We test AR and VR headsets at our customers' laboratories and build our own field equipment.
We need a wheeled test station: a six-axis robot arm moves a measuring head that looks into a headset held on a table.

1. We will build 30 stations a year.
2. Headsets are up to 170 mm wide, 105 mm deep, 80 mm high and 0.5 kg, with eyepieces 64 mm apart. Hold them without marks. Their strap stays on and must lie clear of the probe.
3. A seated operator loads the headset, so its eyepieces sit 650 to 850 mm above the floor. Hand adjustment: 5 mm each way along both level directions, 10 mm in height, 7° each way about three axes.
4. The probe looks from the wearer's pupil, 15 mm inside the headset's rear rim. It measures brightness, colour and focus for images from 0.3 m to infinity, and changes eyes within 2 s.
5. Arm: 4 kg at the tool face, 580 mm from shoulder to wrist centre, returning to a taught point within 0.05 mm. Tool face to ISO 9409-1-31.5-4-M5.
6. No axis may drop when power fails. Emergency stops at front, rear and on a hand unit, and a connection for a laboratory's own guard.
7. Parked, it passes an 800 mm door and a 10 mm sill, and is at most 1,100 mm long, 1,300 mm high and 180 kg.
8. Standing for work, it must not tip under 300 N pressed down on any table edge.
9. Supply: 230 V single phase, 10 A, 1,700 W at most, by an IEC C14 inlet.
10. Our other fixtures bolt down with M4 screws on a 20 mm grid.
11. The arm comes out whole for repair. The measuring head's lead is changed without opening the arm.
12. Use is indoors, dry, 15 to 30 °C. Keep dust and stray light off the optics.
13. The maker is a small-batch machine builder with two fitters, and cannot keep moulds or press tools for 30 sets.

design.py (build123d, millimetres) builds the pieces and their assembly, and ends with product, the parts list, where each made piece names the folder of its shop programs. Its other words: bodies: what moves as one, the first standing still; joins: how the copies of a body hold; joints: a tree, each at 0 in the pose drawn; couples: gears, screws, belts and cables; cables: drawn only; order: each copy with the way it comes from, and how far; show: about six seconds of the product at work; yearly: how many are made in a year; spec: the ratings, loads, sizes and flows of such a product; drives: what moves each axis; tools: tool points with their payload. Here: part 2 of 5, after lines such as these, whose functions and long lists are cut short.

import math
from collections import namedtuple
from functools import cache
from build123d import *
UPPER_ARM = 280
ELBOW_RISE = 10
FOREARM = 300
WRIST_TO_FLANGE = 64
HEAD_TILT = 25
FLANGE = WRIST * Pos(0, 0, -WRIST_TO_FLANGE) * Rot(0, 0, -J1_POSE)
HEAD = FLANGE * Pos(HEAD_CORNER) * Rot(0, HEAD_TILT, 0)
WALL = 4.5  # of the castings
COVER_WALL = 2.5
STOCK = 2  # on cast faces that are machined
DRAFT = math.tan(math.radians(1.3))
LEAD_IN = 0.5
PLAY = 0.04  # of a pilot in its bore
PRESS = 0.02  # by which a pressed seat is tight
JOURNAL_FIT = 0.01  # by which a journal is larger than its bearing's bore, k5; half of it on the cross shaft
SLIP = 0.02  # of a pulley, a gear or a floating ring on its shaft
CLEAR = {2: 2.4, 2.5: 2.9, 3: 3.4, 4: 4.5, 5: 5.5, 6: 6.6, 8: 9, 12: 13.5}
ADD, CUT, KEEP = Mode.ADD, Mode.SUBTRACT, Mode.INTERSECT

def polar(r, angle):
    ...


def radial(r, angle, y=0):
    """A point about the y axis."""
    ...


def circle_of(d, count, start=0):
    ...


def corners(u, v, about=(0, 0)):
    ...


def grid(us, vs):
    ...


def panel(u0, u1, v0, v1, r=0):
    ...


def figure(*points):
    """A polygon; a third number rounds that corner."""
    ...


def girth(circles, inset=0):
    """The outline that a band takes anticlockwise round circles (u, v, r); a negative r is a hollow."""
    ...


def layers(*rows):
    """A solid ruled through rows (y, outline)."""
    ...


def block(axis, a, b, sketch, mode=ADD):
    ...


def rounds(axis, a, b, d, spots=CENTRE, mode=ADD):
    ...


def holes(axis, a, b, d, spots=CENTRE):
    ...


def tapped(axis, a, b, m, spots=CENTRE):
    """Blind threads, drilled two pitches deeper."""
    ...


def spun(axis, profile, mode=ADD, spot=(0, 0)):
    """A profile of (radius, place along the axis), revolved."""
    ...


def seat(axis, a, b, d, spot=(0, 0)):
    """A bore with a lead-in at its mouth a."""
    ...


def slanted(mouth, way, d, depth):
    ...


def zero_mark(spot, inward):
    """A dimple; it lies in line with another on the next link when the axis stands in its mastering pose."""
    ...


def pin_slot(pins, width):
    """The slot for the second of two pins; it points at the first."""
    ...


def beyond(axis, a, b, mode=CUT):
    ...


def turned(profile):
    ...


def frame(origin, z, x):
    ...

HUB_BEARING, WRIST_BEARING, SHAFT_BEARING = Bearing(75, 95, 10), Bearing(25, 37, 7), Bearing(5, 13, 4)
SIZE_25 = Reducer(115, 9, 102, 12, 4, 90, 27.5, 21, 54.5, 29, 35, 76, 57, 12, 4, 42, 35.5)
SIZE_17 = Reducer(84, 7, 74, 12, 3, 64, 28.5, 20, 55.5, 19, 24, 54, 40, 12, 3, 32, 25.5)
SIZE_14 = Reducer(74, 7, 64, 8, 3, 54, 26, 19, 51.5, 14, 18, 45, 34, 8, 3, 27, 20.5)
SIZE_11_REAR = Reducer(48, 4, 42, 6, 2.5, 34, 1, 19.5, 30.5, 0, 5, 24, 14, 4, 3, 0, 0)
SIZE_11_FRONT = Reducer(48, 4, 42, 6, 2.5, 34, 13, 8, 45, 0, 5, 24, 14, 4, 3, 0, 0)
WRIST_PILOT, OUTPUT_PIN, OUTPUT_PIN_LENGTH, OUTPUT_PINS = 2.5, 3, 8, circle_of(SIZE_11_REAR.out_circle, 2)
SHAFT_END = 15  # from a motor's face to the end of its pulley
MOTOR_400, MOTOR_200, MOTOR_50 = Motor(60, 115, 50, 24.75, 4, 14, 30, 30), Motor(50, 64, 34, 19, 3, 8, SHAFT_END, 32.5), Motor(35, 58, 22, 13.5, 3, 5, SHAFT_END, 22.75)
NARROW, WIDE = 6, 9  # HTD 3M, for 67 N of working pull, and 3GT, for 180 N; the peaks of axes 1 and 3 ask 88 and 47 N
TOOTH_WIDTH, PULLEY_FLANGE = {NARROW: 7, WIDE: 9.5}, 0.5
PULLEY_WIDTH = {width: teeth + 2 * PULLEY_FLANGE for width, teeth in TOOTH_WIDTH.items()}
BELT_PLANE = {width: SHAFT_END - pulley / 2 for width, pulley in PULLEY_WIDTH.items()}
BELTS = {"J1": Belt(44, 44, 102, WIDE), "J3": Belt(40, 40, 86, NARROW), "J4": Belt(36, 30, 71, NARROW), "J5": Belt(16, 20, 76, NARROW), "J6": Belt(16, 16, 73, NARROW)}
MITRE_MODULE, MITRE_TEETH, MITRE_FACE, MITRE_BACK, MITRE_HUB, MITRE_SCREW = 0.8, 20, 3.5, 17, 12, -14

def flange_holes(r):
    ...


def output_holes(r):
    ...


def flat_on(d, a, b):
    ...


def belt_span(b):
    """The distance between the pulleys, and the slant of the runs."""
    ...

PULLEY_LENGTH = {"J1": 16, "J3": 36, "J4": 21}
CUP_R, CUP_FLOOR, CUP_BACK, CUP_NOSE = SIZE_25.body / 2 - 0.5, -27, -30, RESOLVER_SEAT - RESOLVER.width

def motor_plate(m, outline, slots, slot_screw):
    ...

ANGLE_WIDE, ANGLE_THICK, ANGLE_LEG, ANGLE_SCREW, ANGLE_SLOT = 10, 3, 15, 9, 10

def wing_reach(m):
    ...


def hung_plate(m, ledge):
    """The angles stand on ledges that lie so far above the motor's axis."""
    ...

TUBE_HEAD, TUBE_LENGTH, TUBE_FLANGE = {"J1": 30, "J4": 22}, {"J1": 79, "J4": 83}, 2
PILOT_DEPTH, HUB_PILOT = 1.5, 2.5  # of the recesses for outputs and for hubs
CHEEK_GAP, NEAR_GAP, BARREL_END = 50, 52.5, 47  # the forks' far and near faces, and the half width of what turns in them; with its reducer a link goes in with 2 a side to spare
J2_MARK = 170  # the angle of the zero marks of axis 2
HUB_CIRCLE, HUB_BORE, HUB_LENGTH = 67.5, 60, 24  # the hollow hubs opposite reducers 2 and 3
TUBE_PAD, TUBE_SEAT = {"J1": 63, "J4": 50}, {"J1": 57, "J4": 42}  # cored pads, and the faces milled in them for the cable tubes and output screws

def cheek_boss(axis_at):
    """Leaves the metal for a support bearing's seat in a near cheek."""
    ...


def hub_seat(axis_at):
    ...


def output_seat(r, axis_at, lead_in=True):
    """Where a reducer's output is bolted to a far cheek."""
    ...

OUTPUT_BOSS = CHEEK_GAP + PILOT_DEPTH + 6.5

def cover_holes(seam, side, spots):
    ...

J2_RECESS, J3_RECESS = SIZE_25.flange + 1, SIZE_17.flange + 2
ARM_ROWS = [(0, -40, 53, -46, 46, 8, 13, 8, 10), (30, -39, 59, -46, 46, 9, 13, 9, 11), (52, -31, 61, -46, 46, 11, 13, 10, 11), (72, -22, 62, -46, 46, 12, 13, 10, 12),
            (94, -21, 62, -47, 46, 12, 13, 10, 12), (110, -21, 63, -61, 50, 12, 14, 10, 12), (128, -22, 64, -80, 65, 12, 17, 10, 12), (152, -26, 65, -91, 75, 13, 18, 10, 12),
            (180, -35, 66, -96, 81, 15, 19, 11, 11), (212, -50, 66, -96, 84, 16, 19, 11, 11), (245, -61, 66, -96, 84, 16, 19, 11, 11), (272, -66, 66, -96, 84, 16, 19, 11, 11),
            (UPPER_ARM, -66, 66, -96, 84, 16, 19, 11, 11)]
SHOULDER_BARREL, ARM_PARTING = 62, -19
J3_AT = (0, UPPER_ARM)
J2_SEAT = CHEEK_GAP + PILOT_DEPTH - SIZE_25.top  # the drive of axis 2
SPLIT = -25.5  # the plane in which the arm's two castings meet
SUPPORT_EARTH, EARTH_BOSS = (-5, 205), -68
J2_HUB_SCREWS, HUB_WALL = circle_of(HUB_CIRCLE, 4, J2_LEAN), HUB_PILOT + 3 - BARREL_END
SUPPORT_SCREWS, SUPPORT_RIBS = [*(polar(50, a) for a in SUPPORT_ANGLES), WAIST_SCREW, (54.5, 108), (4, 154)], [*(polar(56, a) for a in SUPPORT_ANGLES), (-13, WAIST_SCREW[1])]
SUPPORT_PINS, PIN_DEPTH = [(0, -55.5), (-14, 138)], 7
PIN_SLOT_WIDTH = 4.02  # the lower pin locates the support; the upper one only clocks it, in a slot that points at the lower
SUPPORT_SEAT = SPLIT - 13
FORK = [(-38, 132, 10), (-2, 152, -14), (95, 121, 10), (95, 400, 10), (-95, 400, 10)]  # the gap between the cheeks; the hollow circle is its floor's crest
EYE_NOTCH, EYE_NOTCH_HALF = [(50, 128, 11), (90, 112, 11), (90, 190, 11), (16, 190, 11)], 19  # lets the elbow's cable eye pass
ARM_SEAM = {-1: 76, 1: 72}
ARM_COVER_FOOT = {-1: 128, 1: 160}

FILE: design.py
ARM_UPPER_SCREWS = [(0, 338), (-52, 304), (52, 304), (-51, 239), (57, 237)]
ARM_SCREWS = {-1: [*ARM_UPPER_SCREWS, (-27, 181), (57, 180), (-7, 139), (49, 139)], 1: [*ARM_UPPER_SCREWS, (-19, 171), (52, 171)]}


def flowing(rows, count):
    """Rows at even steps, on curves through the given ones that never overshoot."""
    rates = [[(v - u) / (b[0] - a[0]) for u, v in zip(a, b)] for a, b in zip(rows, rows[1:])]
    slopes = [rates[0], *([2 * p * q / (p + q) if p * q > 0 else 0 for p, q in zip(a, b)] for a, b in zip(rates, rates[1:])), rates[-1]]
    out = []
    for i in range(count):
        z = rows[0][0] + (rows[-1][0] - rows[0][0]) * i / (count - 1)
        k = max(k for k in range(len(rows) - 1) if rows[k][0] <= z)
        h = rows[k + 1][0] - rows[k][0]
        t = (z - rows[k][0]) / h
        out.append([(1 + 2 * t) * (1 - t) ** 2 * a + t * (1 - t) ** 2 * h * p + t * t * (3 - 2 * t) * b + t * t * (t - 1) * h * q for a, b, p, q in zip(rows[k], rows[k + 1], slopes[k], slopes[k + 1])])
    return out


def arm_section(row, wall, before, after):
    z, x0, x1, y0, y1, near_x, near_y, far_x, far_y = row
    x0, x1, y0, y1 = (v + wall * way * math.hypot(1, (after[i] - before[i]) / (after[0] - before[0])) for i, v, way in ((1, x0, 1), (2, x1, -1), (3, y0, 1), (4, y1, -1)))
    near_x, near_y, far_x, far_y = (v - 0.6 * wall for v in (near_x, near_y, far_x, far_y))
    side = [(near_x, y0), ((ARM_PARTING - y0 - near_y) * DRAFT, y0 + near_y), (0, ARM_PARTING), ((y1 - far_y - ARM_PARTING) * DRAFT, y1 - far_y), (far_x, y1)]
    return [(x1 - u, y, z) for u, y in side], [(x0 + u, y, z) for u, y in side[::-1]]


@cache
def arm_body(wall=0):
    """The upper arm with its fork still full; with a wall, the room inside."""
    rows = flowing(ARM_ROWS, 29)
    sections = [arm_section(row, wall, rows[max(k - 1, 0)], rows[min(k + 1, len(rows) - 1)]) for k, row in enumerate(rows[:-1])]
    sections.append(arm_section(rows[-1], wall, rows[-1], [UPPER_ARM + 1, *rows[-1][1:]]))
    rear, r, end = sections[-1][0], SHOULDER_BARREL - wall, BARREL_END - wall
    with BuildPart() as body:
        loft([Face(Wire.make_polygon(a + b)) for a, b in sections])
        revolve(Face(Wire.make_polygon([*rear, (0, *rear[-1][1:]), (0, *rear[0][1:])])), Axis((0, 0, UPPER_ARM), (0, -1, 0)), 180)
        spun("y", [(0, -end), (r - 7 + 0.6 * wall, -end), (r - 0.3, -31.5), (r, ARM_PARTING), (r - (end - ARM_PARTING) * DRAFT, end), (0, end)])
    return body.part


def fork_gap(wall=0):
    with BuildPart() as gap:
        block("y", -NEAR_GAP - wall, CHEEK_GAP + wall, girth(FORK, -wall))
        block("y", -EYE_NOTCH_HALF - wall, EYE_NOTCH_HALF + wall, girth(EYE_NOTCH, -wall))
    return gap.part


@cache
def arm_skin():
    with BuildPart() as skin:
        add(arm_body())
        add(fork_gap(), mode=CUT)
    return skin.part


@cache
def arm_room():
    with BuildPart() as room:
        add(arm_body(WALL))
        add(fork_gap(WALL), mode=CUT)
    return room.part


def arm_rim(side):
    """Leaves the metal for a cover's screws, and a land under its foot."""
    rounds("y", side * (ARM_SEAM[side] - 11), side * 110, 11, ARM_SCREWS[side], CUT)
    block("y", side * (ARM_SEAM[side] - WALL), side * 110, panel(-80, 80, 0, ARM_COVER_FOOT[side] + 6), CUT)


@cache
def upper_arm_skin():
    with BuildPart() as skin:
        add(arm_skin())
        beyond("y", SPLIT - STOCK, ARM_SEAM[1] + STOCK, KEEP)
    return skin.part


@cache
def upper_arm_room():
    with BuildPart() as room:
        add(arm_room())
        beyond("y", SPLIT - 4, -120)
        rounds("y", SPLIT - 5, SPLIT + 13, 13, SUPPORT_SCREWS + SUPPORT_PINS, CUT)
        rounds("y", SPLIT - 5, SPLIT + 13, 12, SUPPORT_RIBS, CUT)
        arm_rim(1)
        rounds("y", J2_SEAT - 11, 60, 2 * SHOULDER_BARREL, mode=CUT)
        rounds("y", SPLIT - 4, J2_SEAT - 11, 2 * CUP_R + 3)  # room for the motor's cup
        rounds("y", CHEEK_GAP, OUTPUT_BOSS + STOCK, SIZE_17.face + 10, [J3_AT], CUT)
    return room.part


def make_upper_arm():
    with BuildPart() as arm:
        add(upper_arm_skin())
        add(upper_arm_room(), mode=CUT)
        beyond("y", SPLIT, ARM_SEAM[1], KEEP)
        holes("y", BARREL_END + 2, J2_SEAT, J2_RECESS)
        seat("y", J2_SEAT, J2_SEAT - 12, SIZE_25.body)
        tapped("y", J2_SEAT, J2_SEAT - 8.2, 4, flange_holes(SIZE_25))
        tapped("y", SPLIT, SPLIT + 9, 4, SUPPORT_SCREWS)
        holes("y", SPLIT, SPLIT + PIN_DEPTH, 4, SUPPORT_PINS)
        tapped("y", ARM_SEAM[1], ARM_SEAM[1] - 7, 3, ARM_SCREWS[1])
        output_seat(SIZE_17, J3_AT)
        zero_mark((64.4, CHEEK_GAP + 2.5, UPPER_ARM), (-1, 0, 0))  # of axis 3
    return arm.part


@cache
def arm_support_skin():
    with BuildPart() as skin:
        add(arm_skin())
        beyond("y", SPLIT + STOCK, -ARM_SEAM[-1] - STOCK, KEEP)
    return skin.part


@cache
def arm_support_room():
    with BuildPart() as room:
        add(arm_room())
        beyond("y", SPLIT + 4, 120)
        rounds("y", SPLIT + 5, -68, 13, SUPPORT_SCREWS[:-1], CUT)
        rounds("y", SPLIT + 5, -68, 12, SUPPORT_RIBS, CUT)
        rounds("y", SPLIT + 5, SUPPORT_SEAT - 1, 13, SUPPORT_SCREWS[-1:] + SUPPORT_PINS, CUT)
        rounds("y", SPLIT + 4, -35, 2 * CUP_R + 3)  # room for the motor's cup
        hub_bosses(J2_HUB_SCREWS)
        rounds("y", -NEAR_GAP, EARTH_BOSS, 12, [SUPPORT_EARTH], CUT)
        cheek_boss(J3_AT)
        arm_rim(-1)
    return room.part


def hub_bosses(spots):
    """Leaves the metal under a support hub's pilot and round its threads."""
    rounds("y", -BARREL_END, HUB_WALL, HUB_BEARING.bore + 11, mode=CUT)
    rounds("y", -BARREL_END, -37.5, 8.5, spots, CUT)


def hub_face(spots):
    """Where a support hub is bolted to the near end of a barrel."""
    seat("y", -BARREL_END, HUB_PILOT - BARREL_END, HUB_BEARING.bore + PLAY)
    holes("y", -BARREL_END, -36, HUB_BORE - 1)
    holes("y", -BARREL_END, -37, 3, spots)


def make_arm_support():
    with BuildPart() as support:
        add(arm_support_skin())
        add(arm_support_room(), mode=CUT)
        beyond("y", SPLIT, -ARM_SEAM[-1], KEEP)
        holes("y", SPLIT, SUPPORT_SEAT, CLEAR[4], SUPPORT_SCREWS)
        holes("y", SUPPORT_SEAT, -ARM_SEAM[-1], 8, SUPPORT_SCREWS)
        holes("y", SPLIT, SPLIT - PIN_DEPTH, 4, SUPPORT_PINS[:1])
        block("y", SPLIT, SPLIT - PIN_DEPTH, pin_slot(SUPPORT_PINS, PIN_SLOT_WIDTH), CUT)
        tapped("y", -ARM_SEAM[-1], 7 - ARM_SEAM[-1], 3, ARM_SCREWS[-1])
        tapped("y", EARTH_BOSS, EARTH_BOSS + 7, 4, [SUPPORT_EARTH])
        zero_mark(radial(SHOULDER_BARREL - 3.7, J2_MARK, -39.5), radial(-1, J2_MARK))
        hub_face(J2_HUB_SCREWS)
        hub_seat(J3_AT)
    return support.part


def arm_cover(side):
    seam, foot = ARM_SEAM[side], ARM_COVER_FOOT[side]
    with BuildPart() as room:
        add(arm_body(COVER_WALL))
        block("y", side * (seam - 2), side * 110, panel(-80, 80, foot + 6, 400), KEEP)
        rounds("y", side * (seam - 5), side * 110, 11, ARM_SCREWS[side], CUT)
    with BuildPart() as cover:
        add(arm_body())
        block("y", side * seam, side * 110, panel(-80, 80, foot, 400), KEEP)
        add(room.part, mode=CUT)
        cover_holes(seam, side, ARM_SCREWS[side])
    return cover.part


def make_near_arm_cover():
    return arm_cover(-1)


def make_far_arm_cover():
    return arm_cover(1)


# ---------------------------------------------------------------- elbow; its origin is on axis 3
ELBOW_FRONT, ELBOW_BARREL, ELBOW_FLAT = -164, 52, 31
ELBOW_MIDDLE = [(-158, -30, 8), (24, -9, 29), (35, 86, 20), (-102, 56, 40), (-158, 62, 8)]
ELBOW_SIDE = [(-158, -16, 8), (24, 2, 25), (35, 82, 14), (-88, 36, 40), (-158, 53, 8)]
ELBOW_RIM, ELBOW_HATCH = 74, -97  # the cover lies above and behind these
J3_SEAT = CHEEK_GAP + PILOT_DEPTH - SIZE_17.top  # the drive of axis 3
J3_FACE = J3_SEAT + SIZE_17.top - SIZE_17.length - PULLEY_LENGTH["J3"] + TOOTH_WIDTH[NARROW] / 2 + BELT_PLANE[NARROW]
J3_MOTOR = (12, math.sqrt(belt_span(BELTS["J3"])[0] ** 2 - 12 ** 2))
J3_LEAN = math.degrees(math.atan2(J3_MOTOR[1], J3_MOTOR[0]))
J3_HUB_SCREWS = circle_of(HUB_CIRCLE, 4, J3_LEAN)
J3_WEB = [(-43, -14), (-43, -60), (60, -60), (60, 26), (0, 26)]  # joins the reducer's boss to the floor and the rear wall, so no thin sand stands between them
FOREARM_REAR = FOREARM + ELBOW_FRONT - 2
J4_SEAT = FOREARM_REAR - PILOT_DEPTH - FOREARM + SIZE_14.top  # the drive of axis 4
J4_FACE = J4_SEAT - SIZE_14.top + SIZE_14.length + PULLEY_LENGTH["J4"] - TOOTH_WIDTH[NARROW] / 2 + BELT_PLANE[NARROW]
J4_MOTOR = (0, ELBOW_RISE + belt_span(BELTS["J4"])[0])
J3_LEDGE, J4_LEDGE = ELBOW_RIM - J3_MOTOR[1], ELBOW_RIM - J4_MOTOR[1]
J3_EARS = [(J3_MOTOR[0] + side * wing_reach(MOTOR_200), J3_FACE + ANGLE_SCREW) for side in (-1, 1)]
J4_EARS = [(J4_FACE + ANGLE_SCREW, side * wing_reach(MOTOR_50)) for side in (-1, 1)]
ELBOW_SCREWS = grid((-17,), (-39.5, 39.5)) + grid((-66,), (-37.5, 37.5))
ELBOW_EARTH = (-37, -31)
ELBOW_PLATE = (-32, 4, 13)  # the raised plate on the cover: its ends and its half width
EYE_X, EYE_SEAT, EYE_THICK = -118, 91, 20
EYE_SCREWS = corners(5, 12, (EYE_X, 0))
ELBOW_COVER_FRONT, ELBOW_LIP = ELBOW_HATCH + 0.4, EYE_SEAT - 2  # a lip closes the cover's front, down behind the edge of the eye's seat


@cache
def elbow_body(wall=0):
    flat, side = girth(ELBOW_MIDDLE, wall + ELBOW_FLAT * DRAFT), girth(ELBOW_SIDE, wall)
    end, r = BARREL_END - wall, ELBOW_BARREL - wall
    with BuildPart() as body:
        add(layers((0.5 - end, side), (0.4 * wall - ELBOW_FLAT, flat), (0, girth(ELBOW_MIDDLE, wall)), (ELBOW_FLAT - 0.4 * wall, flat), (end - 0.5, side)))
        spun("y", [(0, -end), (r - end * DRAFT, -end), (r, 0), (r - end * DRAFT, end), (0, end)])
    return body.part


@cache
def elbow_skin():
    with BuildPart() as skin:
        add(elbow_body())
        block("y", -60, 60, panel(ELBOW_HATCH + STOCK, 80, ELBOW_RIM + STOCK, 130), CUT)
        beyond("z", EYE_SEAT + STOCK, 130)
        block("z", 78, EYE_SEAT + STOCK, panel(EYE_X - 12, EYE_X + 12, -20, 20, 4))
    return skin.part


@cache
def elbow_room():
    with BuildPart() as room:
        add(elbow_body(WALL))
        beyond("x", J4_SEAT + 10, -200)
        rounds("y", J3_SEAT - 10, 60, SIZE_17.flange + 8, mode=CUT)
        block("y", J3_SEAT - 10, 60, figure(*J3_WEB), CUT)
        rounds("y", J3_SEAT - 11, J3_SEAT - 3, MOTOR_200.square - 1, [J3_MOTOR])  # room for the motor's brake when the belt is slack
        hub_bosses(J3_HUB_SCREWS)
        rounds("z", ELBOW_RIM - 11, ELBOW_RIM + 5, 11, ELBOW_SCREWS, CUT)
        rounds("z", EYE_SEAT - 12, EYE_SEAT + 5, 11, EYE_SCREWS, CUT)
        block("y", -60, 60, panel(-200, ELBOW_HATCH + STOCK + 2, EYE_SEAT - WALL, 130), CUT)
        (x3, y3), (x, y), toe, half = J3_EARS[0], ELBOW_EARTH, 4.5, ANGLE_WIDE / 2
        ledges = [*(panel(J4_FACE, u + toe, v - math.copysign(half, v), math.copysign(60, v), 3) for u, v in J4_EARS), panel(x3 - half, x3 + half, y3 + toe, -60, 3),
                  panel(J3_EARS[1][0] - half, 70, J3_FACE, y3 + toe, 3), panel(x - 5, x + 5, y + 5, -60, 3)]
        for ledge in ledges:
            block("z", ELBOW_RIM - 11, ELBOW_RIM + 5, ledge, CUT)
    return room.part


def make_elbow():
    axis = [(0, ELBOW_RISE)]
    with BuildPart() as elbow:
        add(elbow_skin())
        add(elbow_room(), mode=CUT)
        beyond("x", ELBOW_FRONT, -200)
        block("y", -60, 60, panel(ELBOW_HATCH, 80, ELBOW_RIM, 130), CUT)
        block("z", EYE_SEAT, 130, panel(-200, ELBOW_HATCH, -60, 60), CUT)
        holes("y", BARREL_END + 2, J3_SEAT, J3_RECESS)
        seat("y", J3_SEAT, J3_SEAT - 11, SIZE_17.body)
        tapped("y", J3_SEAT, J3_SEAT - 7, 3, flange_holes(SIZE_17))
        hub_face(J3_HUB_SCREWS)
        holes("x", ELBOW_FRONT, J4_SEAT, SIZE_14.flange + 2, axis)
        seat("x", J4_SEAT, J4_SEAT + 11, SIZE_14.body, axis[0])
        tapped("x", J4_SEAT, J4_SEAT + 7, 3, [(u, v + ELBOW_RISE) for u, v in flange_holes(SIZE_14)])
        tapped("z", ELBOW_RIM, ELBOW_RIM - 7.5, 3, ELBOW_SCREWS + J3_EARS + J4_EARS)
        tapped("z", ELBOW_RIM, ELBOW_RIM - 7.5, 4, [ELBOW_EARTH])
        tapped("z", EYE_SEAT, EYE_SEAT - 8, 3, EYE_SCREWS)
        zero_mark((53.1, ELBOW_FLAT - 4, 0), (-1, 0, 0))  # of axis 3
        zero_mark((ELBOW_FRONT + 6, 0, -38), (0, 0, 1))  # of axis 4
    return elbow.part


def make_elbow_cover():
    with BuildPart() as room:
        add(elbow_body(COVER_WALL))
        rounds("z", ELBOW_RIM - 5, 130, 10, ELBOW_SCREWS, CUT)
        block("y", -60, 60, panel(ELBOW_HATCH, ELBOW_COVER_FRONT + COVER_WALL, ELBOW_LIP, 130), CUT)
    with BuildPart() as cover:
        add(elbow_body())
        block("y", -ELBOW_PLATE[2], ELBOW_PLATE[2], girth(ELBOW_MIDDLE, -1.2) & panel(*ELBOW_PLATE[:2], ELBOW_RIM, 130))
        block("y", -60, 60, panel(ELBOW_COVER_FRONT, 80, ELBOW_RIM, 130), KEEP)
        add(room.part, mode=CUT)
        holes("z", ELBOW_RIM, ELBOW_RIM + 3, CLEAR[3], ELBOW_SCREWS)
        holes("z", ELBOW_RIM + 3, 130, 6.5, ELBOW_SCREWS)
    return cover.part


def make_j3_motor_plate():
    return hung_plate(MOTOR_200, J3_LEDGE)


def make_j4_motor_plate():
    return hung_plate(MOTOR_50, J4_LEDGE)


EYE_HIGH, EYE_BORE, EYE_HALF = 16, 18, 16


def make_elbow_eye():
    with BuildPart() as eye:
        block("x", -EYE_THICK / 2, EYE_THICK / 2, figure((-EYE_HALF, 0), (EYE_HALF, 0), (EYE_HALF, EYE_HIGH + EYE_HALF, EYE_HALF - 1), (-EYE_HALF, EYE_HIGH + EYE_HALF, EYE_HALF - 1)))
        for side in (-1, 1):
            seat("x", side * EYE_THICK / 2, 0, EYE_BORE - 2, (0, EYE_HIGH))
        spots = [(x - EYE_X, y) for x, y in EYE_SCREWS]
        holes("z", 0, 24, CLEAR[3], spots)
        holes("z", 24, 40, 6, spots)
    return eye.part


# ---------------------------------------------------------------- forearm and wrist; their origin is the wrist centre
WRIST_R, WRIST_HALF, WRIST_GAP = 42, 26, 27.5
FOREARM_SEAM, FOREARM_SIDE, POCKET_FLOOR = 38, 50, 31.5
FOREARM_OUTLINE = [(0, 0, WRIST_R + 1), (FOREARM_REAR + STOCK - 11, -29, 11), (FOREARM_REAR + STOCK - 11, 46, 11)]
FOREARM_EDGE = [(0, 0, WRIST_R - 2.5), *FOREARM_OUTLINE[1:]]  # at the covers
FOREARM_CREASE = [(0, 0, 33), (FOREARM_REAR + STOCK - 11, -22, 9), (FOREARM_REAR + STOCK - 11, 39, 9)]
CROSS_WALL, ACCESS_HOLE, ACCESS_SCREWS = 60, 44, [(0, -27), (0, 27)]
FOREARM_SCREWS = [(-31.5, 10), (-18, -27.5), (55, -33.2), (125, -33), (123, 49.5), (49, 40)]
WRIST_MOTORS = {j: (math.sqrt(belt_span(BELTS[j])[0] ** 2 - z ** 2), z) for j, z in (("J5", 24), ("J6", -14))}  # the drives of axes 5 and 6
WRIST_SLOTS = [(-21.4, 0), (24, -8), (24, 8)]
WRIST_PLATE_SCREWS = {j: [(x + u, z + v) for u, v in WRIST_SLOTS] for j, (x, z) in WRIST_MOTORS.items()}
SOCKET_DECK, SOCKET_PLATE = 56, (64, 130, 25)
SOCKET_SCREWS = grid((69, 125), (-20, 20))
SOCKET_PORTS, PORT_D = [(101, -11), (103, 8), (115, 7)], 5  # blanked ports for air lines
FOREARM_EARTH, EARTH_WAY = (119, 24), (119, -3)
USER_SOCKETS = [(86, 0, 16, 15), (113, -8, 8, 13)]  # x, y, thread, height
JOURNAL_BORE, JOURNAL_SCREWS = 30, circle_of(37, 4, 45)
NOSE_END = 44
J5_OUTPUT = POCKET_FLOOR + SIZE_11_REAR.thick - SIZE_11_REAR.top
J5_WEB = J5_OUTPUT - 4
LID_SCREWS, GREASE_PORT = grid((17, 44), (-9, 9)), 30  # angles below the forearm's axis, and y
CLIP_LOOP, CLIP_LEGS, CLIP_REACH, INSERT = 3.2, 2.4, 10, 6  # the P-clips of the head's lead, and the length of a threaded insert
COVER_CLIP = (0, -18)  # the loop of the one on the far wrist cover, beside axis 5
COVER_INSERT, CHEEK_FLOOR = (COVER_CLIP[0] + CLIP_REACH, COVER_CLIP[1]), POCKET_FLOOR + 1.5


@cache
def forearm_skin():
    side, top = FOREARM_SEAM + STOCK, SOCKET_PLATE
    with BuildPart() as skin:
        half = [(WRIST_GAP + 2, girth(FOREARM_OUTLINE, (WRIST_GAP + 2) * DRAFT)), (FOREARM_SEAM, girth(FOREARM_EDGE, FOREARM_SEAM * DRAFT)), (side, girth(FOREARM_EDGE, side * DRAFT + 0.1))]
        add(layers(*((-y, edge) for y, edge in half[::-1]), (0, girth(FOREARM_OUTLINE)), *half))
        block("z", 40, SOCKET_DECK + STOCK, panel(CROSS_WALL - 5, FOREARM_REAR, -top[2] - 1, top[2] + 1, 3))
        block("y", -WRIST_GAP, WRIST_GAP, figure((-60, -70), (CROSS_WALL, -70), (CROSS_WALL, 44), (CROSS_WALL + 4, 70), (-60, 70)), CUT)
    return skin.part


@cache
def forearm_room():
    with BuildPart() as room:
        for side, joint in ((1, "J5"), (-1, "J6")):
            block("y", side * CHEEK_FLOOR, side * 60, girth(FOREARM_EDGE, WALL + 0.5))
            rounds("y", side * POCKET_FLOOR, side * 60, 9, FOREARM_SCREWS, CUT)
        beyond("x", FOREARM_REAR - 4, 200)
        block("y", -WRIST_GAP, WRIST_GAP, figure((CROSS_WALL + 5, -36, 3), (FOREARM_REAR - 8, -35, 3), (FOREARM_REAR - 8, 48, 3), (CROSS_WALL + 5, 46, 3)))
        for side, joint in ((1, "J5"), (-1, "J6")):
            x, z = WRIST_MOTORS[joint]
            rounds("y", side * 24, side * 30, 9, WRIST_PLATE_SCREWS[joint][1:], CUT)
            block("y", side * 20, side * 40, panel(x - 18.5, x + 19, z - 18.5, z + 18.5, 3))
        rounds("x", FOREARM_REAR - 8 - STOCK, FOREARM_REAR, TUBE_PAD["J4"], mode=CUT)
        block("z", 40, 70, panel(74, 122, -16, 14, 5))
        rounds("x", CROSS_WALL - 1, CROSS_WALL + 6, ACCESS_HOLE)  # a driver reaches the output screws of axis 4
    return room.part


def make_forearm():
    with BuildPart() as forearm:
        add(forearm_skin())
        add(forearm_room(), mode=CUT)
        beyond("x", FOREARM_REAR, 200)
        beyond("y", -FOREARM_SEAM, FOREARM_SEAM, KEEP)
        beyond("z", SOCKET_DECK, 80)
        for side, joint in ((1, "J5"), (-1, "J6")):
            x, z = WRIST_MOTORS[joint]
            holes("y", side * POCKET_FLOOR, side * 50, SIZE_11_REAR.flange + 2)
            block("y", side * POCKET_FLOOR, side * 50, panel(x - 29, x + 31, z - 18, z + 18, 5), CUT)
            tapped("y", side * FOREARM_SEAM, side * (FOREARM_SEAM - 6), 3, FOREARM_SCREWS)
            tapped("y", side * POCKET_FLOOR, side * (POCKET_FLOOR - 5.8), 3, WRIST_PLATE_SCREWS[joint])
        seat("y", POCKET_FLOOR, WRIST_GAP, SIZE_11_REAR.body)
        holes("y", POCKET_FLOOR, WRIST_GAP, SIZE_11_REAR.screw, flange_holes(SIZE_11_REAR))
        seat("y", -POCKET_FLOOR, -WRIST_GAP, JOURNAL_BORE)
        holes("y", -POCKET_FLOOR, -WRIST_GAP, 3, JOURNAL_SCREWS)
        seat("x", FOREARM_REAR, FOREARM_REAR - PILOT_DEPTH, SIZE_14.face)
        holes("x", FOREARM_REAR, FOREARM_REAR - 8, TUBE_HEAD["J4"])
        holes("x", FOREARM_REAR - 8, FOREARM_REAR - 8 - STOCK, TUBE_SEAT["J4"])
        holes("x", FOREARM_REAR, FOREARM_REAR - 8, CLEAR[3], output_holes(SIZE_14))
        tapped("z", SOCKET_DECK, SOCKET_DECK - 5.8, 3, SOCKET_SCREWS)
        holes("x", CROSS_WALL, CROSS_WALL + 5, 3, ACCESS_SCREWS)
        holes("y", -CHEEK_FLOOR, -WRIST_GAP, 4, [FOREARM_EARTH])
        holes("y", -CHEEK_FLOOR, -WRIST_GAP, 9, [EARTH_WAY])
        zero_mark((FOREARM_REAR - 4, 0, -40), (0, 0, 1))  # of axis 4
        zero_mark((0, WRIST_GAP + 2, WRIST_R + 0.3), (0, 0, -1))  # of axis 5
    return forearm.part


def wrist_cover_body(side, wall):
    edge = girth(FOREARM_EDGE, FOREARM_SEAM * DRAFT + wall)
    with BuildPart() as body:
        add(layers((side * (FOREARM_SEAM - wall), edge), (side * (FOREARM_SEAM + 5 - 0.4 * wall), girth(FOREARM_EDGE, 1.3 + wall)), (side * (FOREARM_SIDE - wall), girth(FOREARM_CREASE, wall))))
        beyond("x", FOREARM_REAR - wall, 200)
    return body.part


def wrist_cover(side):
    with BuildPart() as room:
        add(wrist_cover_body(side, COVER_WALL))
        rounds("y", side * 30, side * 60, 10, FOREARM_SCREWS, CUT)
        if side > 0:
            rounds("y", FOREARM_SIDE - INSERT - 3, FOREARM_SIDE, 10, [COVER_INSERT], CUT)
    with BuildPart() as cover:
        add(wrist_cover_body(side, 0))
        add(room.part, mode=CUT)
        cover_holes(FOREARM_SEAM, side, FOREARM_SCREWS)
        if side > 0:
            holes("y", FOREARM_SIDE, FOREARM_SIDE - INSERT - 1.5, 5, [COVER_INSERT])
    return cover.part


def make_near_wrist_cover():
    return wrist_cover(-1)


def make_far_wrist_cover():
    return wrist_cover(1)


@cache
def make_wrist_motor_plate():
    return motor_plate(MOTOR_50, figure((-27.5, -7, 3), (-17.5, -17.2, 2), (29.5, -17.2, 4.5), (29.5, 17.2, 4.5), (-17.5, 17.2, 2), (-27.5, 7, 3)), WRIST_SLOTS, 3)


def make_socket_plate():
    x0, x1, half = SOCKET_PLATE
    with BuildPart() as plate:
        block("z", 0, 2, panel(x0, x1, -half, half, 4))
        holes("z", 0, 2, CLEAR[3], SOCKET_SCREWS)
        holes("z", 0, 2, PORT_D, SOCKET_PORTS)
        for x, y, thread, _ in USER_SOCKETS:
            holes("z", 0, 2, thread + 0.3, [(x, y)])
    return plate.part


@cache
def make_port_plug():
    return turned([(0, -4), (PORT_D / 2 - 0.5, -4), (PORT_D / 2 + 0.3, -3), (PORT_D / 2 + 0.3, 0), (4.5, 0), (4.5, 1), (3, 2), (0, 2.4)])


def make_access_cover():
    with BuildPart() as cover:
        block("z", 0, 1.5, panel(-ACCESS_HOLE / 2 - 3, ACCESS_HOLE / 2 + 3, -32, 32, ACCESS_HOLE / 2))
        holes("z", 0, 1.5, CLEAR[3], ACCESS_SCREWS)
    return cover.part


def make_insert():
    return turned([(2, -INSERT), (2.5, -INSERT), (2.5, 0), (2, 0)])


@cache
def make_lead_clip():
    """A P-clip: the cable runs along y through its loop."""
    with BuildPart() as clip:
        rounds("y", -5, 5, 2 * CLIP_LOOP, [(0, CLIP_LOOP)])
        block("z", 0, CLIP_LEGS, figure((0, -5), (CLIP_REACH + 5, -5, 4), (CLIP_REACH + 5, 5, 4), (0, 5)))
        holes("y", -5, 5, 4, [(0, CLIP_LOOP)])
        holes("z", 0, CLIP_LEGS, 4.4, [(CLIP_REACH, 0)])
    return clip.part


def drum(r):
    spun("y", [(0, -WRIST_HALF), (r - WRIST_HALF * DRAFT, -WRIST_HALF), (r, 0), (r - WRIST_HALF * DRAFT, WRIST_HALF), (0, WRIST_HALF)])


@cache
def wrist_skin():
    with BuildPart() as skin:
        drum(WRIST_R)
        rounds("z", -15, -NOSE_END - STOCK, 2 * WRIST_HALF - 0.6)
    return skin.part


@cache
def wrist_room():
    with BuildPart() as room:
        rounds("y", WALL - WRIST_HALF, WRIST_HALF - WALL, 2 * (WRIST_R - 6))
        rounds("y", J5_WEB, 30, SIZE_11_REAR.body + 12, mode=CUT)
        rounds("y", -16, -30, WRIST_BEARING.outside + 9, mode=CUT)
        beyond("z", -31, -60)
        rounds("z", -25, -60, SIZE_11_FRONT.body - 2 * STOCK)
    return room.part


def on_drum(angle, y, r):
    """A place on the wrist's front, angle below the forearm's axis, with z pointing out."""
    x, z = polar(1, 180 + angle)
    return frame((r * x, y, r * z), (x, 0, z), (0, 1, 0))


def make_wrist():
    with BuildPart() as wrist:
        add(wrist_skin())
        add(wrist_room(), mode=CUT)
        beyond("z", -NOSE_END, -60)
        holes("y", WRIST_HALF, J5_OUTPUT + WRIST_PILOT, SIZE_11_REAR.body + 2)
        seat("y", J5_OUTPUT + WRIST_PILOT, J5_OUTPUT, SIZE_11_REAR.face)
        holes("y", J5_OUTPUT, J5_WEB, OUTPUT_PIN, OUTPUT_PINS)
        zero_mark((0, WRIST_HALF - 3, WRIST_R - 0.5), (0, 0, -1))  # of axis 5
        holes("y", J5_OUTPUT, J5_WEB, CLEAR[3], output_holes(SIZE_11_REAR))
        seat("y", -WRIST_HALF, WRIST_BEARING.width - WRIST_HALF, WRIST_BEARING.outside - PRESS)
        holes("y", -WRIST_HALF, -15, WRIST_BEARING.outside - 4)
        seat("z", -NOSE_END, -30, SIZE_11_FRONT.body)
        tapped("z", -NOSE_END, 7.5 - NOSE_END, SIZE_11_FRONT.screw, flange_holes(SIZE_11_FRONT))
        for (angle, y), d, depth in [*((spot, 2, 6.5) for spot in LID_SCREWS), ((GREASE_PORT, 0), 9, 12)]:
            at = Plane(on_drum(angle, y, WRIST_R + 0.5))
            slanted(at.origin, -at.z_dir, d, depth + (2 if d == 2 else 0))
    return wrist.part


def make_wrist_lid():
    with BuildPart() as inner:
        drum(WRIST_R)
    with BuildPart() as lid:
        rounds("y", -13, 13, 2 * WRIST_R + 3)
        block("y", -13, 13, figure((0, 0), polar(60, 191), polar(60, 229.5)), KEEP)
        add(inner.part, mode=CUT)
        for angle, y in LID_SCREWS:
            at = Plane(on_drum(angle, y, WRIST_R + 2))
            slanted(at.origin, -at.z_dir, CLEAR[2], 4)
    return lid.part

# The journal carries the wrist's support bearing outside and the cross shaft's two bearings inside; z = 0 is its flange's seat.
JOURNAL_LENGTH, SHAFT_SEAT = POCKET_FLOOR - WRIST_HALF + WRIST_BEARING.width, (SHAFT_BEARING.outside - PRESS / 2) / 2
WRIST_JOURNAL, SHAFT_JOURNAL = (WRIST_BEARING.bore - SLIP) / 2, (SHAFT_BEARING.bore + JOURNAL_FIT / 2) / 2
# The reducer's bearing holds the wrist endwise. The support bearing is pressed into the wrist, and its inner ring floats on the journal, with end room to the shoulder
WRIST_FLOAT = 0.5
JOURNAL_SHOULDER = WRIST_HALF + WRIST_FLOAT - POCKET_FLOOR
JOURNAL_FLANGE = 4  # its screws end flush with the cheek, clear of the wrist's cast side
JOURNAL = [(6.8, JOURNAL_FLANGE), (21.7, JOURNAL_FLANGE), (22, JOURNAL_FLANGE - 0.3), (22, 0), (JOURNAL_BORE / 2 - 0.01, 0), (JOURNAL_BORE / 2 - 0.01, -4), (14.2, -4), (14.2, JOURNAL_SHOULDER),
           (WRIST_JOURNAL, JOURNAL_SHOULDER), (WRIST_JOURNAL, LEAD_IN - JOURNAL_LENGTH), (WRIST_JOURNAL - LEAD_IN, -JOURNAL_LENGTH), (6.8, -JOURNAL_LENGTH), (SHAFT_SEAT, 0.3 - JOURNAL_LENGTH),
           (SHAFT_SEAT, 4 - JOURNAL_LENGTH), (5.5, 4 - JOURNAL_LENGTH), (5.5, -1), (SHAFT_SEAT, -1), (SHAFT_SEAT, JOURNAL_FLANGE - 0.3)]
SHAFT_TIP, GEAR_TIP = SHAFT_END, 7 - POCKET_FLOOR
CROSS_SHAFT = [(0, SHAFT_TIP), (2.2, SHAFT_TIP), (SHAFT_JOURNAL, SHAFT_TIP - 0.3), (SHAFT_JOURNAL, -1), (3.5, -1), (3.5, 4 - JOURNAL_LENGTH), (SHAFT_JOURNAL, 4 - JOURNAL_LENGTH),
               (SHAFT_JOURNAL, GEAR_TIP + 0.3), (2.2, GEAR_TIP), (0, GEAR_TIP)]


def make_wrist_journal():
    with BuildPart() as journal:
        spun("z", JOURNAL)
        holes("z", 0, JOURNAL_FLANGE, CLEAR[3], JOURNAL_SCREWS)
    return journal.part


def make_cross_shaft():
    with BuildPart() as shaft:
        spun("z", CROSS_SHAFT)
        flat_on(SHAFT_BEARING.bore, SHAFT_TIP, SHAFT_TIP - PULLEY_WIDTH[NARROW])
        flat_on(SHAFT_BEARING.bore, GEAR_TIP, MITRE_BACK - POCKET_FLOOR)
    return shaft.part


# ISO 9409-1-31.5-4-M5: both the recess and the rim centre a tool, each over 6
TOOL_BOLTS, TOOL_PIN, TOOL_PILOT, TOOL_RIM, TOOL_DEPTH = circle_of(31.5, 4, 45), [(15.75, 0)], 20, 40, 6
FLANGE_WEB, FLANGE_RECESS = WRIST_TO_FLANGE - NOSE_END - SIZE_11_FRONT.top, TOOL_DEPTH + 3  # the output's screw heads lie below a tool's spigot
FLANGE_BACK, FLANGE_COLLAR = FLANGE_WEB + 0.5, FLANGE_WEB + WRIST_PILOT
TOOL_FLANGE = [(2, FLANGE_RECESS), (TOOL_PILOT / 2, FLANGE_RECESS), (TOOL_PILOT / 2, LEAD_IN), (TOOL_PILOT / 2 + LEAD_IN, 0), (TOOL_RIM / 2 - LEAD_IN, 0), (TOOL_RIM / 2, LEAD_IN),
               (TOOL_RIM / 2, FLANGE_BACK), (13.2, FLANGE_BACK), (13.2, FLANGE_COLLAR), (SIZE_11_FRONT.face / 2 + 0.3, FLANGE_COLLAR), (SIZE_11_FRONT.face / 2, FLANGE_COLLAR - 0.3),
               (SIZE_11_FRONT.face / 2, FLANGE_WEB), (2, FLANGE_WEB)]
NOSE_LIP = NOSE_END + TOOL_DEPTH - WRIST_TO_FLANGE
NOSE_RING = [(24.3, 0), (WRIST_HALF, 0), (WRIST_HALF, NOSE_LIP + 0.4), (WRIST_HALF - 0.4, NOSE_LIP), (20.5, NOSE_LIP), (20.5, -7.5), (23.96, -7.5), (23.96, -0.3)]


def make_nose_ring():
    with BuildPart() as ring:
        spun("z", NOSE_RING)
        zero_mark((-WRIST_HALF, 0, NOSE_LIP + 3), (1, 0, 0))  # of axis 6
    return ring.part


def make_tool_flange():
    with BuildPart() as flange:
        spun("z", TOOL_FLANGE)
        holes("z", 0, FLANGE_BACK, 5, TOOL_BOLTS)
        holes("z", 0, 7, 5, TOOL_PIN)
        holes("z", FLANGE_RECESS, FLANGE_WEB, CLEAR[3], output_holes(SIZE_11_FRONT))
        holes("z", FLANGE_RECESS, FLANGE_WEB, OUTPUT_PIN, OUTPUT_PINS)
        zero_mark((-TOOL_RIM / 2, 0, TOOL_DEPTH / 2), (1, 0, 0))  # of axis 6
    return flange.part


# ---------------------------------------------------------------- measuring head; z runs up its optical axis
TOOL_PLATE, NECK, BRACKET_PLATE = 8, 21, 7
# The tool plate stays on the flange. The head, with its bracket, slides onto the plate's spigot and pin, and two set screws in the spigot's groove hold it
TOOL_COLLAR, TOOL_BOLT_SEAT, SPIGOT, SPIGOT_GROOVE, GROOVE_WIDTH, GROOVE_R = TOOL_DEPTH - 0.5, -3, 16, -18, 5, 8.5
SPIGOT_R, SPIGOT_END, NECK_D, NECK_SCREWS = (TOOL_PILOT - PLAY) / 2, -TOOL_PLATE - SPIGOT, 40, (-20, 70)
TOOL_PLATE_PROFILE = [(4, 0), ((TOOL_RIM + PLAY) / 2, 0), ((TOOL_RIM + PLAY) / 2, TOOL_COLLAR - LEAD_IN), (TOOL_RIM / 2 + LEAD_IN, TOOL_COLLAR), (25.5, TOOL_COLLAR), (25.5, 0.5 - TOOL_PLATE), (25, -TOOL_PLATE),
                      (SPIGOT_R, -TOOL_PLATE), *((r, SPIGOT_GROOVE + z * GROOVE_WIDTH / 2) for r, z in ((SPIGOT_R, 1), (GROOVE_R, 1), (GROOVE_R, -1), (SPIGOT_R, -1))),
                      (SPIGOT_R, SPIGOT_END + LEAD_IN), (SPIGOT_R - LEAD_IN, SPIGOT_END), (4, SPIGOT_END)]
TOOL_FLUTES, FLUTE_D, FLUTE_HIGH = circle_of(52, 16), 5.5, 3
BRACKET_UNDER = -TOOL_PLATE - NECK - BRACKET_PLATE
BRACKET_SCREWS, BRACKET_PINS = {-1: (-6, -33), 1: (-6, 27.5)}, {-1: (-6, -20), 1: (-6, 17)}
HEAD_DEPTH, HEAD_HALF, HEAD_LENGTH, HEAD_WALL = 78, 55, 127, 3
HEAD_FACET = (86, 31)  # where the side facets begin, and the half width at which they end
OPTIC = (40, 0)
VENTS = grid(range(23, 70, 6), range(-31, -12, 6))
SHELL_SCREWS = grid((9,), (-17.5, -88))
SHELL_REAR_SCREW = (9, -69)
HEAD_EYE_Y, HEAD_EYE_HIGH, HEAD_EYE_THICK, HEAD_EYE_SCREWS, EYE_BUSH = 36, 27, 8, [(28, -3), (44, -3)], 15
HEAD_SOCKET, HEAD_CLIP = (60, 25), (36, 46)
CHASSIS_HALF, SPINE, SHELF_TOP, SHELF_THICK, CHASSIS_FOOT = 14.8, 10, -66, 6, -106  # what carries the optics
SHELF_SCREWS, LEDGE, BARREL_SCREW = [(16, 1), (16, 10)], 20, -120
# The shelf and two foam seals shut the optics off from the vented room above, and a third seal closes the chassis' way out
FOAM, FOAM_GAP, FOAM_WIDTH = 2, 1.4, SHELF_THICK
HEAD_BOARD_Z, HEAD_BOARD_SIZE, HEAD_BOARD_HOLES, HEAD_BOARD_STAND = -36, (44, 42), [(-10, -16), (10, 10)], 3
HEAD_PLUGS = {"lead": (13, 17), "camera": (0, 17), "spectrometer": (18, -9), "stepper": (-18, 0), "home": (-10.5, 17), "focus": (-18, -10.5)}
WHEEL_AT, WHEEL_D, WHEEL_TOP, FILTER_D, STEPPER_SHAFT = (OPTIC[0], -21), 58, -76, 12.5, 3
FILTER_SPOTS = circle_of(2 * (OPTIC[1] - WHEEL_AT[1]), 5, 90)
WHEEL_THICK, WHEEL_HUB, WHEEL_SCREW, HOME_SPOT, MAGNET = 4, 10, -7.5, polar(25, 198), (3, 2)  # a Hall switch finds the magnet when the first filter is in the beam
HOME_AT, HOME_D, HOME_GAP, HOME_LENGTH = (WHEEL_AT[0] + HOME_SPOT[0], WHEEL_AT[1] + HOME_SPOT[1]), 4, 2, 20
CAMERA_SCREWS, STEPPER_SCREWS, SPECTROMETER_SCREWS = corners(10, 10), [(-5.2, 0), (5.2, 0)], [(-14, 5), (14, 5)]
# The probe has three achromats, each with its crown toward the parallel light. The first forms an image behind the mirror, the second sends it nearly parallel through
# the cube, the liquid lens and the filter, and the third, in the shelf, puts it on the sensor. The liquid lens focuses from infinity to 0.25 m.
Lens = namedtuple("Lens", "d focal crown back thick")  # the radii of the outer faces
PUPIL_LENS, RELAY_LENS = Lens(8, 50, 27.05, 88.28, 3.6), Lens(12.5, 25, 11.38, 89.92, 5.7)
FOCUS_LENS, FOCUS_LEAD, CUBE, SENSOR = (10, 4), (58, 8), 20, 17.5  # the lead is bedded in black silicone where it passes the shelf; the sensor lies behind the camera's face
LENS_PLAY, RELAY_SEAT, CAMERA_LENS_SEAT = 0.05, 5, -2
# The spectrometer's silica fibre, 0.125 over its cladding, rises from the cube's port in one quarter circle
FIBRE_PORT = 5
FIBRE_START, FIBRE_END = CUBE / 2 + FIBRE_PORT, SHELF_TOP - FIBRE_PORT
FIBRE_BEND = FIBRE_END - CHASSIS_FOOT - CUBE / 2
SPECTROMETER_AT, FIBRE_HOLE = (OPTIC[0], 35), (OPTIC[0], FIBRE_START + FIBRE_BEND)


def sag(radius, d):
    return radius - math.sqrt(radius ** 2 - d ** 2 / 4)


BARREL_SEAT, FOLD, PERISCOPE_TOP, PERISCOPE_SCREW = 18, -180, 28, 21
BARREL_R, BARREL_FOOT, LENS_R = (BARREL_SEAT - PLAY) / 2, -37, (RELAY_LENS.d + LENS_PLAY) / 2
BARREL = [(LENS_R, 15), (8.6, 15), (BARREL_R, 14.6), (BARREL_R, 0), (12, 0), (12, -5), (10, -5.5), (10, -25), (BARREL_R, -25), (BARREL_R, BARREL_FOOT + 0.4), (8.6, BARREL_FOOT),
          (5.8, BARREL_FOOT), (5.8, RELAY_SEAT), (LENS_R, RELAY_SEAT)]
BARREL_FLATS, BARREL_FLAT = (BARREL_SCREW + HEAD_LENGTH, FOLD + PERISCOPE_SCREW + HEAD_LENGTH), 8.5  # set screws on them clock the barrel and the periscope
PERISCOPE = [(9.4, PERISCOPE_TOP), (10.5, PERISCOPE_TOP), (13, 24), (13, -11.5), (11.5, -13), (0, -13), (0, -10), (9, -10), (9, PERISCOPE_TOP - 0.4)]  # its end behind the headset
MIRROR_PIN = [(5, 0)]  # clocks the mirror
SIGHT = Vector(-math.cos(math.radians(HEAD_TILT)), 0, -math.sin(math.radians(HEAD_TILT)))  # level, toward the headset
PUPIL_AT, PUPIL_SEAT, PUPIL_STOP, PUPIL_D = 10.5, 9.2, 23, 3.6  # the long nose lets the probe swing about its pupil inside a headset
PUPIL_BORE = (PUPIL_LENS.d + LENS_PLAY) / 2
PUPIL_CAP = [(PUPIL_BORE, 0), (4.98, 0), (4.98, PUPIL_STOP + 0.4), (4.4, PUPIL_STOP + 1), (PUPIL_D / 2, PUPIL_STOP + 1), (PUPIL_D / 2, PUPIL_STOP), (3.5, PUPIL_STOP), (3.5, PUPIL_SEAT), (PUPIL_BORE, PUPIL_SEAT)]


def make_tool_plate():
    with BuildPart() as plate:
        spun("z", TOOL_PLATE_PROFILE)
        holes("z", 0, -TOOL_PLATE, CLEAR[5], TOOL_BOLTS)
        holes("z", TOOL_BOLT_SEAT, -TOOL_PLATE, 9, TOOL_BOLTS)
        holes("z", 0, -TOOL_PLATE, 5, TOOL_PIN)
        holes("z", FLUTE_HIGH - TOOL_PLATE, -TOOL_PLATE, FLUTE_D, TOOL_FLUTES)
    return plate.part


def make_head_bracket():
    top = BRACKET_UNDER + BRACKET_PLATE
    with BuildPart() as bracket:
        with BuildSketch(Plane.XY.offset(BRACKET_UNDER)) as plate:
            add(panel(-16, 2, -45, 31.5))
            Circle(23)
            fillet(plate.vertices().filter_by(lambda v: abs(math.hypot(v.X, v.Y) - 23) < 0.01 and v.X < 3 and abs(v.Y) > 1), 3.2)
        extrude(amount=BRACKET_PLATE)
        rounds("z", top, -TOOL_PLATE, NECK_D)
        seat("z", -TOOL_PLATE, SPIGOT_END - 1, TOOL_PILOT)
        holes("z", -TOOL_PLATE, -TOOL_PLATE - 7, 5, TOOL_PIN)
        for angle in NECK_SCREWS:
            slanted((0, 0, SPIGOT_GROOVE), (*polar(1, angle), 0), 5, NECK_D / 2 + 1)
        holes("z", BRACKET_UNDER, BRACKET_UNDER + 5, 4, BRACKET_PINS.values())
        holes("z", top, BRACKET_UNDER, CLEAR[4], BRACKET_SCREWS.values())
    return bracket.part


def in_head(x, y, z):
    """A point of the flange's frame, in the head's."""
    return (HEAD.inverse() * FLANGE * Pos(x, y, z)).position


def head_shell(side):
    ridge, wall, far = in_head(2, 0, BRACKET_UNDER), HEAD_WALL, HEAD_DEPTH - HEAD_WALL
    front, way_out = ridge.Z - ridge.X * math.tan(math.radians(HEAD_TILT)), CHASSIS_HALF + FOAM_GAP
    mirrored = lambda spots: [(side * u, v) for u, v in spots]
    with BuildPart() as shell:
        block("y", 0, side * HEAD_HALF, figure((0, front), (0, -116), (13, -HEAD_LENGTH), (HEAD_DEPTH, -HEAD_LENGTH), (HEAD_DEPTH, 0), (21, 0, 6.5), (ridge.X, ridge.Z)))
        block("x", -5, 90, figure(*mirrored([(HEAD_HALF, -HEAD_FACET[0]), (HEAD_FACET[1], -HEAD_LENGTH), (HEAD_HALF, -HEAD_LENGTH)])), CUT)
        block("y", 0, side * (HEAD_HALF - wall), panel(wall, far, -6, -84, 6.5), CUT)
        block("y", 0, side * 40, panel(wall, far, -6, -104, 6.5), CUT)
        block("y", 0, side * 28, figure((wall, -6, 6.5), (wall, -114.6, 6.5), (14.1, -124, 6.5), (far, -124, 6.5), (far, -6, 6.5)), CUT)
        block("y", 0, side * way_out, panel(OPTIC[0] - way_out, OPTIC[0] + way_out, -120, -130), CUT)
        holes("y", side * 50, side * HEAD_HALF, 2.2, VENTS)
        holes("x", 0, wall, CLEAR[3], mirrored(SHELL_SCREWS))
        holes("x", far, HEAD_DEPTH, CLEAR[3], mirrored([SHELL_REAR_SCREW]))
        slanted(in_head(*BRACKET_SCREWS[side], BRACKET_UNDER), in_head(0, 0, -1) - in_head(0, 0, 0), 4, 16)
        slanted(in_head(*BRACKET_PINS[side], BRACKET_UNDER), in_head(0, 0, -1) - in_head(0, 0, 0), 4, 6)
        if side > 0:
            tapped("x", 0, 7, 3, HEAD_EYE_SCREWS)
            holes("z", 0, -6, 8, [HEAD_SOCKET])
            holes("z", 0, -6, 4, [(HEAD_CLIP[0], HEAD_CLIP[1] - CLIP_REACH)])
    return shell.part


def make_near_head_shell():
    return head_shell(-1)


def make_far_head_shell():
    return head_shell(1)


def make_head_eye():
    with BuildPart() as eye:
        block("z", 0, HEAD_EYE_THICK, figure((-14, -9), (14, -9), (14, 35), (7, 42), (-7, 42), (-14, 35)))
        seat("z", HEAD_EYE_THICK, 0, EYE_BORE, (0, HEAD_EYE_HIGH))
        spots = [(y - HEAD_EYE_Y, z) for y, z in HEAD_EYE_SCREWS]
        holes("z", 0, HEAD_EYE_THICK, CLEAR[3], spots)
        holes("z", HEAD_EYE_THICK, 4.5, 6, spots)
    return eye.part


def make_eye_bush():
    """It keeps the head's lead off the eye's edges, and passes its plug"""
    with BuildPart() as bush:
        rounds("z", 0, HEAD_EYE_THICK, EYE_BORE)
        holes("z", 0, HEAD_EYE_THICK, EYE_BUSH)
        fillet(bush.edges().filter_by(GeomType.CIRCLE).group_by(SortBy.RADIUS)[0], 1.2)
    return bush.part


def make_optical_chassis():
    x0, x1 = OPTIC[0] - CHASSIS_HALF, OPTIC[0] + CHASSIS_HALF
    with BuildPart() as chassis:
        block("y", -CHASSIS_HALF, CHASSIS_HALF, figure((HEAD_WALL, -13), (HEAD_WALL, -111), (x0, -111, 3.2), (x0, -HEAD_LENGTH), (x1, -HEAD_LENGTH), (x1, CHASSIS_FOOT), (SPINE, CHASSIS_FOOT, 3.2),
                                                       (SPINE - 3.5, SHELF_TOP, 3.2), (LEDGE, SHELF_TOP), (LEDGE, SHELF_TOP + 5.5), (SPINE, SHELF_TOP + 5.5, 3.2), (SPINE, -13)))
        seat("z", -HEAD_LENGTH, -111, BARREL_SEAT, OPTIC)
        holes("z", -111, CHASSIS_FOOT, 12.5, [OPTIC])
        holes("x", OPTIC[0], x1, 3, [(0, BARREL_SCREW)])
        holes("z", SHELF_TOP, SHELF_TOP + 5.5, 3, SHELF_SCREWS)
        holes("z", -111, CHASSIS_FOOT + 4, 5.5, SHELF_SCREWS)  # for the driver
        holes("x", HEAD_WALL, SPINE, 3, [(side * y, z) for y, z in SHELL_SCREWS for side in (-1, 1)] + [(u, HEAD_BOARD_Z + v) for u, v in HEAD_BOARD_HOLES])
    return chassis.part


def about(centre, spots):
    return [(centre[0] + u, centre[1] + v) for u, v in spots]


def shelf_outline(grow=0):
    front, side, notch = HEAD_WALL + FOAM_GAP - grow, HEAD_HALF - HEAD_WALL - FOAM_GAP + grow, CHASSIS_HALF + FOAM_GAP - grow
    half = [(HEAD_DEPTH - HEAD_WALL, side), (front, side), (front, notch), (SPINE + 1.5, notch, *[3.2] * (not grow))]
    return figure(*half, *((p[0], -p[1], *p[2:]) for p in half[::-1]))


@cache
def make_shelf_seal():
    with BuildPart() as seal:
        block("z", -FOAM_WIDTH / 2, FOAM_WIDTH / 2, shelf_outline(FOAM) & panel(0, HEAD_DEPTH, CHASSIS_HALF + FOAM_GAP - FOAM, HEAD_HALF))
        block("z", -FOAM_WIDTH / 2, FOAM_WIDTH / 2, shelf_outline(), CUT)
    return seal.part


def make_probe_seal():
    with BuildPart() as seal:
        for half, mode in ((CHASSIS_HALF + FOAM, ADD), (CHASSIS_HALF, CUT)):
            block("z", 0, FOAM_WIDTH, panel(-half, half, -half, half), mode)
    return seal.part


def make_camera_shelf():
    with BuildPart() as shelf:
        block("z", -SHELF_THICK, 0, shelf_outline())
        holes("z", -SHELF_THICK, CAMERA_LENS_SEAT, 2 * LENS_R, [OPTIC])
        for d, spots in ((11, [OPTIC]), (4.5, [WHEEL_AT]), (9, [FIBRE_HOLE]), (HOME_D + 0.1, [HOME_AT]), (2.2, [FOCUS_LEAD]), (CLEAR[3], SHELF_SCREWS + about(SPECTROMETER_AT, SPECTROMETER_SCREWS)),
                         (CLEAR[2.5], about(OPTIC, CAMERA_SCREWS)), (CLEAR[2], about(WHEEL_AT, STEPPER_SCREWS))):
            holes("z", -SHELF_THICK, 0, d, spots)
        tapped("x", HEAD_DEPTH - HEAD_WALL, HEAD_DEPTH - HEAD_WALL - 7, 3, [(side * SHELL_REAR_SCREW[0], -SHELF_THICK / 2) for side in (-1, 1)])
    return shelf.part


def make_filter_wheel():
    with BuildPart() as wheel:
        rounds("z", -WHEEL_THICK, 0, WHEEL_D)
        rounds("z", -WHEEL_THICK, -WHEEL_HUB, WHEEL_HUB)
        holes("z", 0, -2.5, FILTER_D + LENS_PLAY, FILTER_SPOTS)
        holes("z", 0, -WHEEL_THICK, 11, FILTER_SPOTS)
        holes("z", 0, -MAGNET[1], MAGNET[0] + 0.1, [HOME_SPOT])
        holes("z", 0, -WHEEL_HUB, STEPPER_SHAFT + SLIP)
        holes("x", 0, WHEEL_HUB / 2, 2, [(0, WHEEL_SCREW)])
    return wheel.part


def make_filter_stepper_rotor():
    with BuildPart() as rotor:
        rounds("z", -WHEEL_HUB, 29, STEPPER_SHAFT)
        flat_on(STEPPER_SHAFT, -WHEEL_HUB, -WHEEL_THICK)
    return rotor.part


def make_lens_barrel():
    with BuildPart() as barrel:
        spun("z", BARREL)
        for z in BARREL_FLATS:
            block("z", z - 2.5, z + 2.5, panel(BARREL_FLAT, BARREL_SEAT, -BARREL_R, BARREL_R), CUT)
    return barrel.part


def make_periscope():
    with BuildPart() as cup:
        spun("z", PERISCOPE)
        slanted((0, 0, 0), SIGHT, 10, 20)
        holes("x", 0, 14, 3, [(0, PERISCOPE_SCREW)])
        holes("z", -13, -10, 2, MIRROR_PIN)
    return cup.part


def make_pupil_cap():
    return turned(PUPIL_CAP)


def make_fold_mirror():
    with BuildPart() as mirror_rod:
        rounds("z", -10, 18, 17.95)
        block("y", -10, 10, figure(polar(30, 45 + HEAD_TILT / 2), polar(-30, 45 + HEAD_TILT / 2), (30, -30)), KEEP)
        holes("z", -10, -6.5, 2.05, MIRROR_PIN)
    return mirror_rod.part


def lens_edge(lens):
    return lens.thick - sag(lens.crown, lens.d) - sag(lens.back, lens.d)


@cache
def make_lens(lens):
    """The rim of its flat side lies on z = 0, and its crown looks up."""
    r, low = lens.d / 2, -sag(lens.back, lens.d)
    with BuildPart() as glass:
        with BuildSketch(Plane.XZ):
            with BuildLine():
                RadiusArc((0, low), (r, 0), -lens.back)
                Line((r, 0), (r, lens_edge(lens)))
                RadiusArc((r, lens_edge(lens)), (0, low + lens.thick), -lens.crown)
                Line((0, low + lens.thick), (0, low))
            make_face()
        revolve(axis=Axis.Z)
    return glass.part


@cache
def make_disc(d, thick):
    return turned([(0, 0), (d / 2, 0), (d / 2, thick), (0, thick)])


def make_beam_splitter():
    with BuildPart() as cube:
        block("z", 0, CUBE, panel(-CUBE / 2, CUBE / 2, -CUBE / 2, CUBE / 2))
        rounds("y", CUBE / 2, FIBRE_START, 6, [(0, CUBE / 2)])  # fibre port
    return cube.part


def make_camera():
    with BuildPart() as camera:
        block("z", 0, 40, panel(-13, 13, -13, 13, 1.5))
        holes("z", 0, SENSOR, 15)
        holes("z", 0, 5, 2.5, CAMERA_SCREWS)
        block("z", 40, 44, panel(-3, 3, -6, 6, 1))
    return camera.part


def make_filter_stepper():
    with BuildPart() as motor:
        rounds("z", 0, 24, 15)
        holes("z", 0, 20, 3.1)
        holes("z", 0, 5, 2, STEPPER_SCREWS)
    return motor.part


def make_spectrometer():
    with BuildPart() as case:
        block("z", 0, 42, panel(-17, 20, -14, 14, 2))
        rounds("z", 0, -FIBRE_PORT, 6, [(0, FIBRE_HOLE[1] - SPECTROMETER_AT[1])])
        holes("z", 0, 6, 3, SPECTROMETER_SCREWS)
    return case.part


def make_head_board():
    with BuildPart() as board:
        block("z", 0, 1.6, panel(-HEAD_BOARD_SIZE[0] / 2, HEAD_BOARD_SIZE[0] / 2, -HEAD_BOARD_SIZE[1] / 2, HEAD_BOARD_SIZE[1] / 2))
        holes("z", 0, 1.6, 3.2, HEAD_BOARD_HOLES)
    return board.part


# ---------------------------------------------------------------- cabinet
SHEET = 1.5
BODY_FRONT, BODY_REAR, BODY_HALF, BODY_LOW, DECK, DECK_KNEE = -285, 274.5, 200, 97, 622, -111
